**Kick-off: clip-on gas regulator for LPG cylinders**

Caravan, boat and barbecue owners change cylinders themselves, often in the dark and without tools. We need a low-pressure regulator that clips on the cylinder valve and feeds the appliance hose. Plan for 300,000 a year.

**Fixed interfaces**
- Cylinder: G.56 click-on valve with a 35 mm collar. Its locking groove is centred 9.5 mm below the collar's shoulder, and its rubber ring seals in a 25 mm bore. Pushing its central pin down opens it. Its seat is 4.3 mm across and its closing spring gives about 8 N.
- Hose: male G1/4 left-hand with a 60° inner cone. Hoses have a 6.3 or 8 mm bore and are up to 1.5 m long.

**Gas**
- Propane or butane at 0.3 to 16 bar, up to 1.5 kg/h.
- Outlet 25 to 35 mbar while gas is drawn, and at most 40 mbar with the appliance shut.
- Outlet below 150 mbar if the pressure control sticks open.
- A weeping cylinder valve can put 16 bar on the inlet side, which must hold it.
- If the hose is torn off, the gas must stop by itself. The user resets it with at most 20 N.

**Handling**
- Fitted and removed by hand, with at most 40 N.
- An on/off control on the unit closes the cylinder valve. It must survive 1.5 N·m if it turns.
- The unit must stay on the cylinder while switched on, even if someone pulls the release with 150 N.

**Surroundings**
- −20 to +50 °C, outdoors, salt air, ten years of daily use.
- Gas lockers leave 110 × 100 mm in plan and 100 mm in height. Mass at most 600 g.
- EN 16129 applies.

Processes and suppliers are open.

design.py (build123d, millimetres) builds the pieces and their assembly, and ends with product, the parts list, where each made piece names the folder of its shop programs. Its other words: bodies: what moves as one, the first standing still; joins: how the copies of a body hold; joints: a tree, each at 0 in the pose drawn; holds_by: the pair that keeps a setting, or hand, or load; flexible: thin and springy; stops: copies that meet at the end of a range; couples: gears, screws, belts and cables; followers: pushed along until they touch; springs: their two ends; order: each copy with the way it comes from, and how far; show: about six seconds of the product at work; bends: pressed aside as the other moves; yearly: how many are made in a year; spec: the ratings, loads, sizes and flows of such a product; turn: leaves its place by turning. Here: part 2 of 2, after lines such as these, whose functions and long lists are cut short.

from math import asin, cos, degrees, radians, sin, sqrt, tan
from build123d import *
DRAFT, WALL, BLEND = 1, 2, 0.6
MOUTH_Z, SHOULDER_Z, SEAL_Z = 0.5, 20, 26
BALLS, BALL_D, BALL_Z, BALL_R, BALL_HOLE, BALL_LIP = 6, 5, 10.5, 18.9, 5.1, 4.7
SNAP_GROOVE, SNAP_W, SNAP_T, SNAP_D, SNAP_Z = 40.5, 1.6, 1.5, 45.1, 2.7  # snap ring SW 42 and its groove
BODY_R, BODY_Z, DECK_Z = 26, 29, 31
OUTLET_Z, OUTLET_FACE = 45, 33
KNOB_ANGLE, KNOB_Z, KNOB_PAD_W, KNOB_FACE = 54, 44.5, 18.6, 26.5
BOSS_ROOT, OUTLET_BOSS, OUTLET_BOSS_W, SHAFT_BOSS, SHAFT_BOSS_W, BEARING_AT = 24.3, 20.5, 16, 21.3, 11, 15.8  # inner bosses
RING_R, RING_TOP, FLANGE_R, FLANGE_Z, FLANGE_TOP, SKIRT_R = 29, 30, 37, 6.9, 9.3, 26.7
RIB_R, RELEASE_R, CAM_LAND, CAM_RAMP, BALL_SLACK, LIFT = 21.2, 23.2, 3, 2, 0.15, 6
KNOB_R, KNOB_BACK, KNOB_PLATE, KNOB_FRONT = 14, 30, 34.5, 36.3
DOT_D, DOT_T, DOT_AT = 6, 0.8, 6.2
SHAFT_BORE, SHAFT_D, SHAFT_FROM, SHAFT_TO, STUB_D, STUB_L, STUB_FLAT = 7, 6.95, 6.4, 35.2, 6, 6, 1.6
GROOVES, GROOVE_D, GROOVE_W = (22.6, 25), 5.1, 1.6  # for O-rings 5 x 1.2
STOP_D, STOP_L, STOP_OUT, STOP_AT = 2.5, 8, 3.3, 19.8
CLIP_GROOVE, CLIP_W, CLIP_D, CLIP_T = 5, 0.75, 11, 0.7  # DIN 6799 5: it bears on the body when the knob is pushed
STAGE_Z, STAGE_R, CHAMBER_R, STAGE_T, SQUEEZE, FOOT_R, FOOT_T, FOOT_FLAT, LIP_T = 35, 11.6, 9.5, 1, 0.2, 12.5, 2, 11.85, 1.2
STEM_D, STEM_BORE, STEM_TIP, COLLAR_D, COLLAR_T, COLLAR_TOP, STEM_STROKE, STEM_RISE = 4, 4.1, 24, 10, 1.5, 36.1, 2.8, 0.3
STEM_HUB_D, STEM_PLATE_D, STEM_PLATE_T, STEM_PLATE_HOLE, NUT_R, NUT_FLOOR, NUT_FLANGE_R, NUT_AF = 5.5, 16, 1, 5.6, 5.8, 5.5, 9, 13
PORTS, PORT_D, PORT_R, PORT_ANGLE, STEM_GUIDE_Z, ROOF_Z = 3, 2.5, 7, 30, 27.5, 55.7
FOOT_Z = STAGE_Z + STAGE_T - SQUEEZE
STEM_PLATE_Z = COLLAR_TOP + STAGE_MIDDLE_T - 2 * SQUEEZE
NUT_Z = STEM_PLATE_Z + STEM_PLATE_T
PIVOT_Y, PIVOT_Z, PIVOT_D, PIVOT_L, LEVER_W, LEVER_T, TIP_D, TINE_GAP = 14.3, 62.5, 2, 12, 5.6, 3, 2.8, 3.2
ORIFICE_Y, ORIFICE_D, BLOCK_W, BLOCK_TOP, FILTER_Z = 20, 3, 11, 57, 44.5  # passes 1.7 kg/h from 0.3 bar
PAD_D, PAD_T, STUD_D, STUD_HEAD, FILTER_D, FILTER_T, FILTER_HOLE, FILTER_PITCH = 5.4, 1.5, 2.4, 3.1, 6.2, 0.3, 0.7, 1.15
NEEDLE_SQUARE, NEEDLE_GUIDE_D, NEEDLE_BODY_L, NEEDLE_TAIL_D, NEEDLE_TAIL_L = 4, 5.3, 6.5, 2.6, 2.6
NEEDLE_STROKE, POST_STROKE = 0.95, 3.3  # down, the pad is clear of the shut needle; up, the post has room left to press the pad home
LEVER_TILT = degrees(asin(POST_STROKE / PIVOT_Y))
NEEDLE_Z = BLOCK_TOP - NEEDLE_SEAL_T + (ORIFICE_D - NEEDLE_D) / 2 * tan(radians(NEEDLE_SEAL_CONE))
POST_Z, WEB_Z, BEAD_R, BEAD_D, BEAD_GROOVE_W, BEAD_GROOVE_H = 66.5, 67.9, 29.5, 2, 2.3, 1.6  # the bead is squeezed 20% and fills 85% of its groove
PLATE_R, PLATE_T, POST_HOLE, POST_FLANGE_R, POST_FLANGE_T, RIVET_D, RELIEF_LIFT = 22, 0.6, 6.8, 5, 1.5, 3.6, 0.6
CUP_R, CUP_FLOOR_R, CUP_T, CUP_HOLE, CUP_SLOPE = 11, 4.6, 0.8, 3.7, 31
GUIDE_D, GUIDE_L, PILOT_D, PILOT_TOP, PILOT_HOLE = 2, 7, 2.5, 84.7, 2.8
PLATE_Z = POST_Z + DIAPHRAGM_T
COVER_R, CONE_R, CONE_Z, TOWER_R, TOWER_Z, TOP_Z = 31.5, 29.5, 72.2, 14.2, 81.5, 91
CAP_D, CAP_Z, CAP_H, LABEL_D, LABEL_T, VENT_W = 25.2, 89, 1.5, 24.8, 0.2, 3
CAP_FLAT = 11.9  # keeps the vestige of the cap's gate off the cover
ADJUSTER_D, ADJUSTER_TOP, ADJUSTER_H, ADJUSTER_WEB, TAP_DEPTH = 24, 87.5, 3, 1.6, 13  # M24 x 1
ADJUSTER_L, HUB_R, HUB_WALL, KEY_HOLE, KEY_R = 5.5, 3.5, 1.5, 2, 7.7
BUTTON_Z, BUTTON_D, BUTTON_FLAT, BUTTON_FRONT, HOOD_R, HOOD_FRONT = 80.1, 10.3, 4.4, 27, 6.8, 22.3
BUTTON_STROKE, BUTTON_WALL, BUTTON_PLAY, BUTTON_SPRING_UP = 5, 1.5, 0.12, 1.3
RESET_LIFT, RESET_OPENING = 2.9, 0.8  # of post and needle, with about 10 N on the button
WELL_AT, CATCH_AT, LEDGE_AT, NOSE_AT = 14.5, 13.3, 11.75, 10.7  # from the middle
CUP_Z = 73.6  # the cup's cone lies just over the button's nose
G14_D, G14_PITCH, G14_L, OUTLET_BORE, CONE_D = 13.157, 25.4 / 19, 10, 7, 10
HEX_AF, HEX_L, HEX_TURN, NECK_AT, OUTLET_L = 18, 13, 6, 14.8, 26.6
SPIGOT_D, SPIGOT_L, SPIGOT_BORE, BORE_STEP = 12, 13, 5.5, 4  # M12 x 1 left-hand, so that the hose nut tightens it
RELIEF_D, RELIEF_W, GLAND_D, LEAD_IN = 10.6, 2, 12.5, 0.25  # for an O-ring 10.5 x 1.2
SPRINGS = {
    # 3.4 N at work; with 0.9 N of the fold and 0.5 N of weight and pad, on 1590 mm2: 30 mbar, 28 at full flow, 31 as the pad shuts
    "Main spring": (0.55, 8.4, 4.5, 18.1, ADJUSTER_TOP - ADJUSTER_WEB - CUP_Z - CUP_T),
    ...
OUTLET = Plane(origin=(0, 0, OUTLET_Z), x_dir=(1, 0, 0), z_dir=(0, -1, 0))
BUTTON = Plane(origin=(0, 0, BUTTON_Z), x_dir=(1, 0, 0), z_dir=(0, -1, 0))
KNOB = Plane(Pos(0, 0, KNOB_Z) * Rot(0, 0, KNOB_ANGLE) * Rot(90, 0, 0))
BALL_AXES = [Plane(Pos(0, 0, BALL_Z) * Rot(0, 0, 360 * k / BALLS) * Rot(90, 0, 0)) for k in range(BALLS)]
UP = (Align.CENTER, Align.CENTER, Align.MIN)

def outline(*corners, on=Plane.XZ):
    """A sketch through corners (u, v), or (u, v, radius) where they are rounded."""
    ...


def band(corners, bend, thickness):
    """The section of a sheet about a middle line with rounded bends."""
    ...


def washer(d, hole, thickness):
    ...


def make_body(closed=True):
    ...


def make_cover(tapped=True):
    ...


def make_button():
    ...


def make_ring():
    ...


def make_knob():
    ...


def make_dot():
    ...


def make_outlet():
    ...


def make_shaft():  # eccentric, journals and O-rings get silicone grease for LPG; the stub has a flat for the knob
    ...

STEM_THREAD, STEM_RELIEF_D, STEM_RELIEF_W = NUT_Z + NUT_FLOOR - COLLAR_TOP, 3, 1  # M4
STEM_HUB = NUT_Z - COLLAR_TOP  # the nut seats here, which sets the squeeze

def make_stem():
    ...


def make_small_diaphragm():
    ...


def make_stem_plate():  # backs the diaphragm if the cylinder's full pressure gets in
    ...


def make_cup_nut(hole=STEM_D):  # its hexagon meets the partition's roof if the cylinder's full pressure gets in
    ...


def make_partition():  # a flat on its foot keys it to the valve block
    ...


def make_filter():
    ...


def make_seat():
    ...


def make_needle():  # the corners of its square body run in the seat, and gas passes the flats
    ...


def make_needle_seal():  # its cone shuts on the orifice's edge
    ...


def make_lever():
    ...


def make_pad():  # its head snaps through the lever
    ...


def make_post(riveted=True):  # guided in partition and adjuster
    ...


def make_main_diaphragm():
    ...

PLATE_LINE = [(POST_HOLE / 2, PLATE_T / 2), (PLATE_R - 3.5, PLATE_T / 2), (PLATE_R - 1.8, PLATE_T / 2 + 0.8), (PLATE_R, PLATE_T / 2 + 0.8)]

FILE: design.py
CUP_LINE = [(CUP_HOLE / 2, CUP_T / 2), (CUP_FLOOR_R, CUP_T / 2), (CUP_R + 1.5, CUP_T / 2 + (CUP_R + 1.5 - CUP_FLOOR_R) * tan(radians(CUP_SLOPE)))]
PLATE_BEND, CUP_BEND = 3, 2


def make_diaphragm_plate():
    with BuildPart() as plate:
        revolve(band(PLATE_LINE, PLATE_BEND, PLATE_T), Axis.Z)
    return plate.part

def make_lift_cup():  # seats both springs; its cone is the ramp for the button's nose
    with BuildPart() as cup:
        revolve(band(CUP_LINE, CUP_BEND, CUP_T), Axis.Z)
        Cylinder(CUP_R, CUP_R, align=UP, mode=Mode.INTERSECT)
    return cup.part


def make_adjuster(d=ADJUSTER_D):
    rim_r, well_r, floor = ADJUSTER_D / 2 - 2.5, HUB_R - HUB_WALL, HUB_WALL - ADJUSTER_L
    with BuildPart() as adjuster:
        revolve(outline((well_r, 0), (d / 2, 0), (d / 2, 0.5 - ADJUSTER_H), (d / 2 - 0.5, -ADJUSTER_H), (rim_r + 0.1, -ADJUSTER_H), (rim_r, -ADJUSTER_WEB, 0.4), (HUB_R, -ADJUSTER_WEB), (HUB_R - 0.05, -ADJUSTER_L),
                        (PILOT_HOLE / 2, -ADJUSTER_L), (PILOT_HOLE / 2, floor), (well_r - 0.05, floor, 0.4)), Axis.Z)
        with PolarLocations(KEY_R, 2):  # for a pin spanner; they also vent the cover
            Hole(KEY_HOLE / 2)
    return adjuster.part


def make_cap():
    r = CAP_D / 2 - 0.1
    with BuildPart() as cap:
        revolve(outline((0, CAP_H), (r, CAP_H), (r, 0.3), (r - 0.2, 0), (r - 1.5, 0), (r - 1.6, CAP_H - 1.1), (0, CAP_H - 1.1)), Axis.Z)
        with Locations((0, -r)):
            Box(VENT_W - 1, 4, 3 * CAP_H, mode=Mode.SUBTRACT)
        split(bisect_by=Plane.YZ.offset(CAP_FLAT), keep=Keep.BOTTOM)
    return cap.part


TAB_W, TAB_END, TAB_R = VENT_W - 0.4, TOWER_R - 0.6, 0.6


def make_label():
    with BuildPart() as label:
        with BuildSketch():
            Circle(LABEL_D / 2)
            RectangleRounded(TAB_W, TAB_END, TAB_R, align=(Align.CENTER, Align.MAX))
        extrude(amount=LABEL_T)
    return label.part

def make_spring(name):  # drawn as the room that it takes
    wire, outer, _, _, fitted = SPRINGS[name]
    return washer(outer, outer - 2 * wire, fitted)


def make_snap_ring():
    with BuildPart() as ring:
        with BuildSketch(Plane.XZ):
            with Locations((SNAP_GROOVE / 2, 0)):
                Rectangle((SNAP_D - SNAP_GROOVE) / 2, SNAP_T, align=Align.MIN)
        revolve(axis=Axis.Z, revolution_arc=350)
    return ring.part


def make_clip():
    with BuildPart() as clip:
        add(washer(CLIP_D, CLIP_GROOVE, CLIP_T))
        Box(0.82 * CLIP_GROOVE, CLIP_D, 3 * CLIP_T, align=(Align.CENTER, Align.MAX, Align.CENTER), mode=Mode.SUBTRACT)
    return clip.part


def make_o_ring(bore, cord):
    with BuildPart() as ring:
        Torus((bore + cord) / 2, cord / 2)
    return ring.part


def make_dowel(d, length):
    with BuildPart() as pin:
        Cylinder(d / 2, length, align=UP)
        chamfer(pin.edges().filter_by(GeomType.CIRCLE), d / 10)
    return pin.part


def make_ball():
    with BuildPart() as ball:
        Sphere(BALL_D / 2)
    return ball.part


LEVER = Pos(0, PIVOT_Y, PIVOT_Z) * Rot(LEVER_TILT, 0, 0)
SPRING_Z, RELIEF_Z = CUP_Z + CUP_T, PLATE_Z + PLATE_T

if __name__ == "__main__":
    ball, o_ring = make_ball(), make_o_ring(5, 1.2)
    assembly = Compound(children=[
        Location() * make_body(),  # Body-1
        Location() * make_cover(),  # Cover-1
        Pos(0, 0, CAP_Z + CAP_H) * make_label(),  # Label-1
        Pos(0, 0, CAP_Z) * make_cap(),  # Cap-1
        Pos(0, 0, ADJUSTER_TOP) * make_adjuster(),  # Adjuster-1
        Pos(0, 0, SPRING_Z) * make_spring("Main spring"),  # Main spring-1
        BUTTON.offset(BUTTON_FRONT).location * make_button(),  # Button-1
        BUTTON.location * Pos(0, BUTTON_SPRING_UP, WELL_AT) * make_spring("Button spring"),  # Button spring-1
        Pos(0, 0, CUP_Z) * make_lift_cup(),  # Lift cup-1
        Pos(0, 0, RELIEF_Z) * make_spring("Relief spring"),  # Relief spring-1
        Pos(0, 0, PLATE_Z) * make_diaphragm_plate(),  # Diaphragm plate-1
        Pos(0, 0, POST_Z) * make_main_diaphragm(),  # Main diaphragm-1
        Pos(0, 0, POST_Z) * make_post(),  # Post-1
        LEVER * make_lever(),  # Lever-1
        LEVER * Pos(0, ORIFICE_Y - PIVOT_Y, -LEVER_T / 2) * make_pad(),  # Valve pad-1
        Pos(-PIVOT_L / 2, PIVOT_Y, PIVOT_Z) * Rot(0, 90, 0) * make_dowel(PIVOT_D, PIVOT_L),  # Pivot pin-1
        Pos(0, ORIFICE_Y, BLOCK_TOP) * make_seat(),  # Seat-1
        Pos(0, ORIFICE_Y, NEEDLE_Z) * make_needle(),  # Needle-1
        Pos(0, ORIFICE_Y, NEEDLE_Z) * make_needle_seal(),  # Needle seal-1
        Pos(0, ORIFICE_Y, FILTER_Z + FILTER_T) * make_spring("Needle spring"),  # Needle spring-1
        Pos(0, ORIFICE_Y, FILTER_Z) * make_filter(),  # Filter-1
        OUTLET.offset(OUTLET_FACE).location * Rot(0, 0, HEX_TURN) * make_outlet(),  # Outlet-1
        OUTLET.offset(OUTLET_FACE - RELIEF_W / 2).location * make_o_ring(10.5, 1.2),  # Outlet O-ring-1
        KNOB.offset(KNOB_FRONT).location * make_knob(),  # Knob-1
        KNOB.location * Pos(-DOT_AT, -DOT_AT, KNOB_FRONT - DOT_T) * make_dot(),  # Dot-1
        KNOB.offset(SHAFT_FROM).location * make_shaft(),  # Shaft-1
        *[KNOB.offset(at).location * o_ring for at in GROOVES],  # Shaft O-ring
        KNOB.offset(KNOB_FACE + CLIP_W - CLIP_T).location * make_clip(),  # Shaft clip-1
        KNOB.location * Pos(0, SHAFT_D / 2 + STOP_OUT - STOP_L, STOP_AT) * Rot(-90, 0, 0) * make_dowel(STOP_D, STOP_L),  # Stop pin-1
        Pos(0, 0, FOOT_Z) * Rot(0, 0, KNOB_ANGLE) * make_partition(),  # Partition-1
        Pos(0, 0, NUT_Z + NUT_FLOOR) * make_spring("Load spring"),  # Load spring-1
        Pos(0, 0, NUT_Z) * make_cup_nut(),  # Cup nut-1
        Pos(0, 0, STEM_PLATE_Z) * make_stem_plate(),  # Stem plate-1
        Pos(0, 0, STAGE_Z) * make_small_diaphragm(),  # Small diaphragm-1
        Pos(0, 0, COLLAR_TOP) * make_stem(),  # Stem-1
        Location() * make_ring(),  # Locking ring-1
        Pos(0, 0, FLANGE_TOP) * make_spring("Ring spring"),  # Ring spring-1
        *[axis.offset(BALL_R).location * ball for axis in BALL_AXES],  # Ball
        Pos(0, 0, SNAP_Z) * Rot(0, 0, 35) * make_snap_ring(),  # Snap ring-1
    ])


def made(name, material, finish, **more):
    return {name: {"folder": name.lower().replace(" ", "_"), "material": material, "finish": finish, **more}}


def thread(male, d, pitch, start, end):
    return {"male": male, "d": d, "pitch": pitch, "from": start, "to": end}


def slide(name, at, axis, travel, **more):
    return {"name": name, "type": "slide", "on": "frame", "moves": name, "at": at, "axis": axis, "range": sorted([0, travel]), **more}


def spring(name, body, fixed, moving, on="frame"):
    return {"copy": name + "-1", "from": [on, fixed], "to": [body, moving]}


def put(*copies, way=(0, 0, 1), travel=70):
    return {"put": [c if c[0] == "@" or c[-1].isdigit() else c + "-1" for c in copies], "from": way, "travel": travel}


BLUE, Z, BELOW, OUT, FRONT = "#1f5fc4 paint", (0, 0, 1), (0, 0, -1), tuple(KNOB.z_dir), (0, -1, 0)
BALL_PLAY = RELEASE_R - BALL_R - BALL_D / 2
product = {
    "name": "Clip-on LPG cylinder regulator, 30 mbar",
    "yearly": 300000,
    "pieces": {
        **made("Body", "zinc", BLUE, set=True, threads=[thread(False, SPIGOT_D, 1, (0, RELIEF_W - OUTLET_FACE, OUTLET_Z), (0, -OUTLET_BOSS, OUTLET_Z))]),
        **made("Cover", "zinc", BLUE, threads=[thread(False, ADJUSTER_D, 1, (0, 0, CAP_Z), (0, 0, TOWER_Z))]),
        **made("Locking ring", "acetal (POM)", "#2b2b2b plastic"),
        **made("Outlet", "brass C360", "brass", threads=[thread(True, SPIGOT_D, 1, (0, 0, -RELIEF_W), (0, 0, -SPIGOT_L)),
                                                         thread(True, G14_D, G14_PITCH, (0, 0, OUTLET_L), (0, 0, OUTLET_L - G14_L))]),  # both are left-hand
        **made("Knob", "ASA", "#2b2b2b plastic"),
        **made("Dot", "ASA", "#a82c34 plastic"),
        **made("Shaft", "brass C360", "brass"),
        **made("Stem", "brass C360", "brass", threads=[thread(True, STEM_D, 0.7, (0, 0, STEM_HUB + STEM_RELIEF_W), (0, 0, STEM_THREAD))]),
        **made("Small diaphragm", "rubber NBR", "black rubber"),
        **made("Stem plate", "steel DC01", "zinc steel"),
        **made("Cup nut", "zinc", "zinc", threads=[thread(False, STEM_D, 0.7, (0, 0, 0), (0, 0, NUT_FLOOR))]),
        **made("Partition", "zinc", "zinc"),
        **made("Filter", "brass C260", "brass"),
        **made("Needle", "brass C360", "brass"),
        **made("Needle seal", "rubber NBR", "black rubber"),
        **made("Seat", "brass C360", "brass"),
        **made("Lever", "zinc", "zinc"),
        **made("Valve pad", "rubber NBR", "black rubber"),
        **made("Post", "zinc", "zinc", set=True),
        **made("Main diaphragm", "rubber NBR", "black rubber"),
        **made("Diaphragm plate", "steel DC01", "zinc steel"),
        **made("Lift cup", "steel DC01", "zinc steel"),
        **made("Adjuster", "acetal (POM)", "white plastic", threads=[thread(True, ADJUSTER_D, 1, (0, 0, 0), (0, 0, -ADJUSTER_H))]),
        **made("Cap", "ABS", "grey plastic"),
        **made("Label", "PET", "#cfcdc8 plastic"),
        **made("Button", "acetal (POM)", "#d0453c plastic"),
        **made("Load spring", "spring steel", "blackened steel"),
        **{k: v for name in SPRINGS if name != "Load spring" for k, v in made(name, "stainless steel 304", "stainless steel").items()},
        "Ball": {"bought": "BALL 5", "material": "stainless steel 420"},
        "Snap ring": {"bought": "snap ring for shafts SW 42", "material": "spring steel", "finish": "zinc steel", "grams": 3.5, "flexible": True},
        "Shaft O-ring": {"bought": "ORING 5x1.2", "material": "rubber NBR"},
        "Outlet O-ring": {"bought": "ORING 10.5x1.2", "material": "rubber NBR"},
        "Stop pin": {"bought": "hardened dowel pin ISO 8734 2.5 m6 x 8", "material": "hardened steel", "finish": "steel", "grams": 0.3},
        "Shaft clip": {"bought": "DIN6799 5", "material": "stainless spring steel 301"},
        "Pivot pin": {"bought": "ISO2338 2x12"},
    },
    "bodies": {
        "frame": ["Body-1"],
        "ring": ["Locking ring-1"],
        "knob": ["Knob-1", "Dot-1", "Shaft-1", "Shaft O-ring-1", "Shaft O-ring-2", "Stop pin-1", "Shaft clip-1"],
        "stem": ["Stem-1", "Stem plate-1", "Cup nut-1"],
        "post": ["Post-1", "Lift cup-1"],
        "plate": ["Diaphragm plate-1"],
        "lever": ["Lever-1", "Valve pad-1"],
        "needle": ["Needle-1", "Needle seal-1"],
        "button": ["Button-1"],
        "adjuster": ["Adjuster-1"],
        **{f"ball {k + 1}": [f"Ball-{k + 1}"] for k in range(BALLS)},
    },
    "joins": [
        ["Body-1", "Cover-1", "stake"],  # the rim is rolled over all round
        ["Body-1", "Partition-1", "stake"], ["Body-1", "Pivot pin-1", "stake"], ["Post-1", "Lift cup-1", "stake"],
        ["Seat-1", "Body-1", "press"], ["Stop pin-1", "Shaft-1", "press"], ["Knob-1", "Shaft-1", "press"],  # the knob sits on a knurl and a flat
        ["Valve pad-1", "Lever-1", "snap"], ["Button-1", "Cover-1", "snap"], ["Shaft clip-1", "Shaft-1", "snap"],
        ["Dot-1", "Knob-1", "glue"], ["Label-1", "Cap-1", "glue"], ["Cap-1", "Cover-1", "glue"],
        ["Outlet-1", "Body-1", "glue"], ["Cup nut-1", "Stem-1", "glue"],  # thread locker
    ],
    "joints": [
        slide("ring", (0, 0, BALL_Z), Z, LIFT),
        # The O-rings' friction keeps ON; at OFF the load spring also holds the eccentric past centre
        {"name": "knob", "type": "hinge", "on": "frame", "moves": "knob", "at": tuple(KNOB.offset(GROOVES[0]).origin), "axis": OUT, "range": [0, 180], "holds_by": ["Shaft O-ring-1", "Body-1"]},
        slide("stem", (0, 0, DECK_Z), Z, -STEM_STROKE) | {"range": [-STEM_STROKE, STEM_RISE]},
        slide("button", (0, -HOOD_FRONT, BUTTON_Z), (0, 1, 0), BUTTON_STROKE),
        slide("post", (0, 0, ROOF_Z), Z, POST_STROKE),
        slide("plate", (0, 0, PLATE_Z), Z, RELIEF_LIFT, on="post", holds_by="load"),  # the relief valve: the diaphragm's middle lifts with the plate
        {"name": "adjuster", "type": "screw", "on": "frame", "moves": "adjuster", "at": (0, 0, ADJUSTER_TOP), "axis": Z, "pitch": 1, "range": [-360, 540]},  # the works setting, 2.3 mbar a turn; the thread runs further down
        {"name": "lever", "type": "hinge", "on": "frame", "moves": "lever", "at": (0, PIVOT_Y, PIVOT_Z), "axis": (-1, 0, 0), "range": [0, LEVER_TILT]},
        slide("needle", (0, ORIFICE_Y, NEEDLE_Z), Z, -NEEDLE_STROKE),
        *[slide(f"ball {k + 1}", tuple(a.offset(BALL_R).origin), tuple(a.z_dir), BALL_PLAY, after={"ring": LIFT}, holds_by="load") for k, a in enumerate(BALL_AXES)],
    ],
    "stops": [
        {"joint": "ring", "at": 0, "between": ["Locking ring-1", "Snap ring-1"]},
        {"joint": "ring", "at": LIFT, "between": ["Locking ring-1", "Body-1"]},
        *[{"joint": "knob", "at": at, "between": ["Stop pin-1", "Body-1"]} for at in (0, 180)],
        {"joint": "stem", "at": STEM_RISE, "between": ["Cup nut-1", "Partition-1"]},
        *[{"joint": "button", "at": at, "between": ["Button-1", "Cover-1"]} for at in (0, BUTTON_STROKE)],
    ],
    "couples": [{"follows": "lever", "drive": "post", "ratio": LEVER_TILT / POST_STROKE, "between": ["Lever-1", "Post-1"]}],  # the fork in the post's notches
    "followers": [
        {"joint": "stem", "between": ["Cup nut-1", "Shaft-1"], "toward": -1},  # in use it floats between gas and the cylinder valve's pin
        {"joint": "post", "between": ["Lift cup-1", "Button-1"], "toward": -1},  # in use gas lifts it off the button until the pad shuts
        {"joint": "needle", "between": ["Needle-1", "Valve pad-1"], "toward": 1},
    ],
    "bends": [["Small diaphragm-1", "Stem-1"], ["Small diaphragm-1", "Stem plate-1"], ["Small diaphragm-1", "Cup nut-1"], ["Main diaphragm-1", "Post-1"], ["Main diaphragm-1", "Diaphragm plate-1"]],
    "springs": [
        spring("Main spring", "post", (0, 0, ADJUSTER_TOP - ADJUSTER_WEB), (0, 0, SPRING_Z), on="adjuster"),
        spring("Relief spring", "plate", (0, 0, CUP_Z), (0, 0, RELIEF_Z), on="post"),
        spring("Needle spring", "needle", (0, ORIFICE_Y, FILTER_Z + FILTER_T), (0, ORIFICE_Y, NEEDLE_Z - NEEDLE_BODY_L)),
        spring("Button spring", "button", (0, -WELL_AT, BUTTON_Z + BUTTON_SPRING_UP), (0, BUTTON_WALL - BUTTON_FRONT, BUTTON_Z + BUTTON_SPRING_UP)),
        spring("Load spring", "stem", (0, 0, ROOF_Z - WALL), (0, 0, NUT_Z + NUT_FLOOR)),
        spring("Ring spring", "ring", (0, 0, BODY_Z), (0, 0, FLANGE_TOP)),
    ],
    "order": [
        put("Body"), put("Filter"),
        {"group": "needle", "steps": [put("Needle"), put("Needle seal"), put("Needle spring", way=BELOW)]}, put("@needle"), put("Seat"),
        {"group": "first stage", "steps": [put("Stem"), put("Small diaphragm"), put("Stem plate"), put("Cup nut")]}, put("@first stage"), put("Load spring"), put("Partition"),
        # A pin in the socket holds the stem up on its stop while the shaft goes in
        {"group": "shaft", "steps": [put("Shaft"), put("Shaft O-ring-1", "Shaft O-ring-2", way=OUT), put("Shaft clip")]}, put("@shaft", way=OUT), put("Stop pin"),
        {"group": "lever", "steps": [put("Lever"), put("Valve pad", way=tuple(-Plane(LEVER).z_dir)), put("Pivot pin", way=(1, 0, 0))]}, put("@lever"),
        # Riveted and tested on the bench, then hooked into the lever by a quarter turn
        {"group": "diaphragm", "steps": [put("Post"), put("Main diaphragm"), put("Diaphragm plate"), put("Relief spring"), put("Lift cup")]},
        put("@diaphragm") | {"turn": {"at": (0, 0, POST_Z), "axis": Z, "angle": 90}},
        put("Cover"), put("Button spring", way=FRONT), put("Button", way=FRONT),
        *[put(f"Ball-{k + 1}", way=tuple(axis.z_dir)) for k, axis in enumerate(BALL_AXES)],
        put("Ring spring", way=BELOW), put("Locking ring", way=BELOW), put("Snap ring", way=BELOW),
        {"group": "outlet", "steps": [put("Outlet"), put("Outlet O-ring", way=(0, 1, 0))]}, put("@outlet", way=FRONT), put("Knob", way=OUT), put("Dot", way=OUT),
        put("Main spring"), put("Adjuster"), put("Cap"), put("Label"),
    ],
    "spec": {
        "size": [None, None, TOP_Z], "grams": 500, "mates": [["Outlet-1", "G1/4"]],
        "work": [{"drive": "knob", "by": "finger", "out": "stem", "travel": STEM_STROKE}],
        # The first stage works under 2 bar; a weeping cylinder valve brings it to 16 bar, 390 N on the nut's stop
        "loads": [{"in": "Body-1", "bar": 2}, {"on": "Cup nut-1", "newtons": 390, "way": Z}, {"joint": "knob", "newton_metres": 1.5}, {"joint": "ring", "newtons": 150}, {"joint": "button", "newtons": 50}],
        # The excess-flow shut-off, reset and tripped; the knob works the cylinder's own valve, which is no piece of this
        "flows": [{"of": "propane gas", "bar": 1, "in": (0, -PORT_R, SEAL_Z - 2), "out": tuple(OUTLET.offset(OUTLET_FACE + OUTLET_L - 3).origin),
                   "open": {"knob": 180, "button": BUTTON_STROKE, "post": RESET_LIFT, "needle": -RESET_OPENING}, "shut": {"knob": 180, "button": 0}, "bore": 2}],
    },
    "show": [
        {"move": {"ring": LIFT}, "seconds": 0.8},
        {"move": {f"ball {k + 1}": 1.4 for k in range(BALLS)}, "seconds": 0.4},
        {"move": {f"ball {k + 1}": 0 for k in range(BALLS)}, "seconds": 0.4},
        {"move": {"ring": 0}, "seconds": 0.6},
        {"move": {"knob": 180}, "seconds": 1.4},
        {"move": {"button": BUTTON_STROKE}, "seconds": 0.7},
        {"move": {"button": 0}, "seconds": 0.5},
        {"move": {"knob": 0}, "seconds": 1.2},
    ],
}
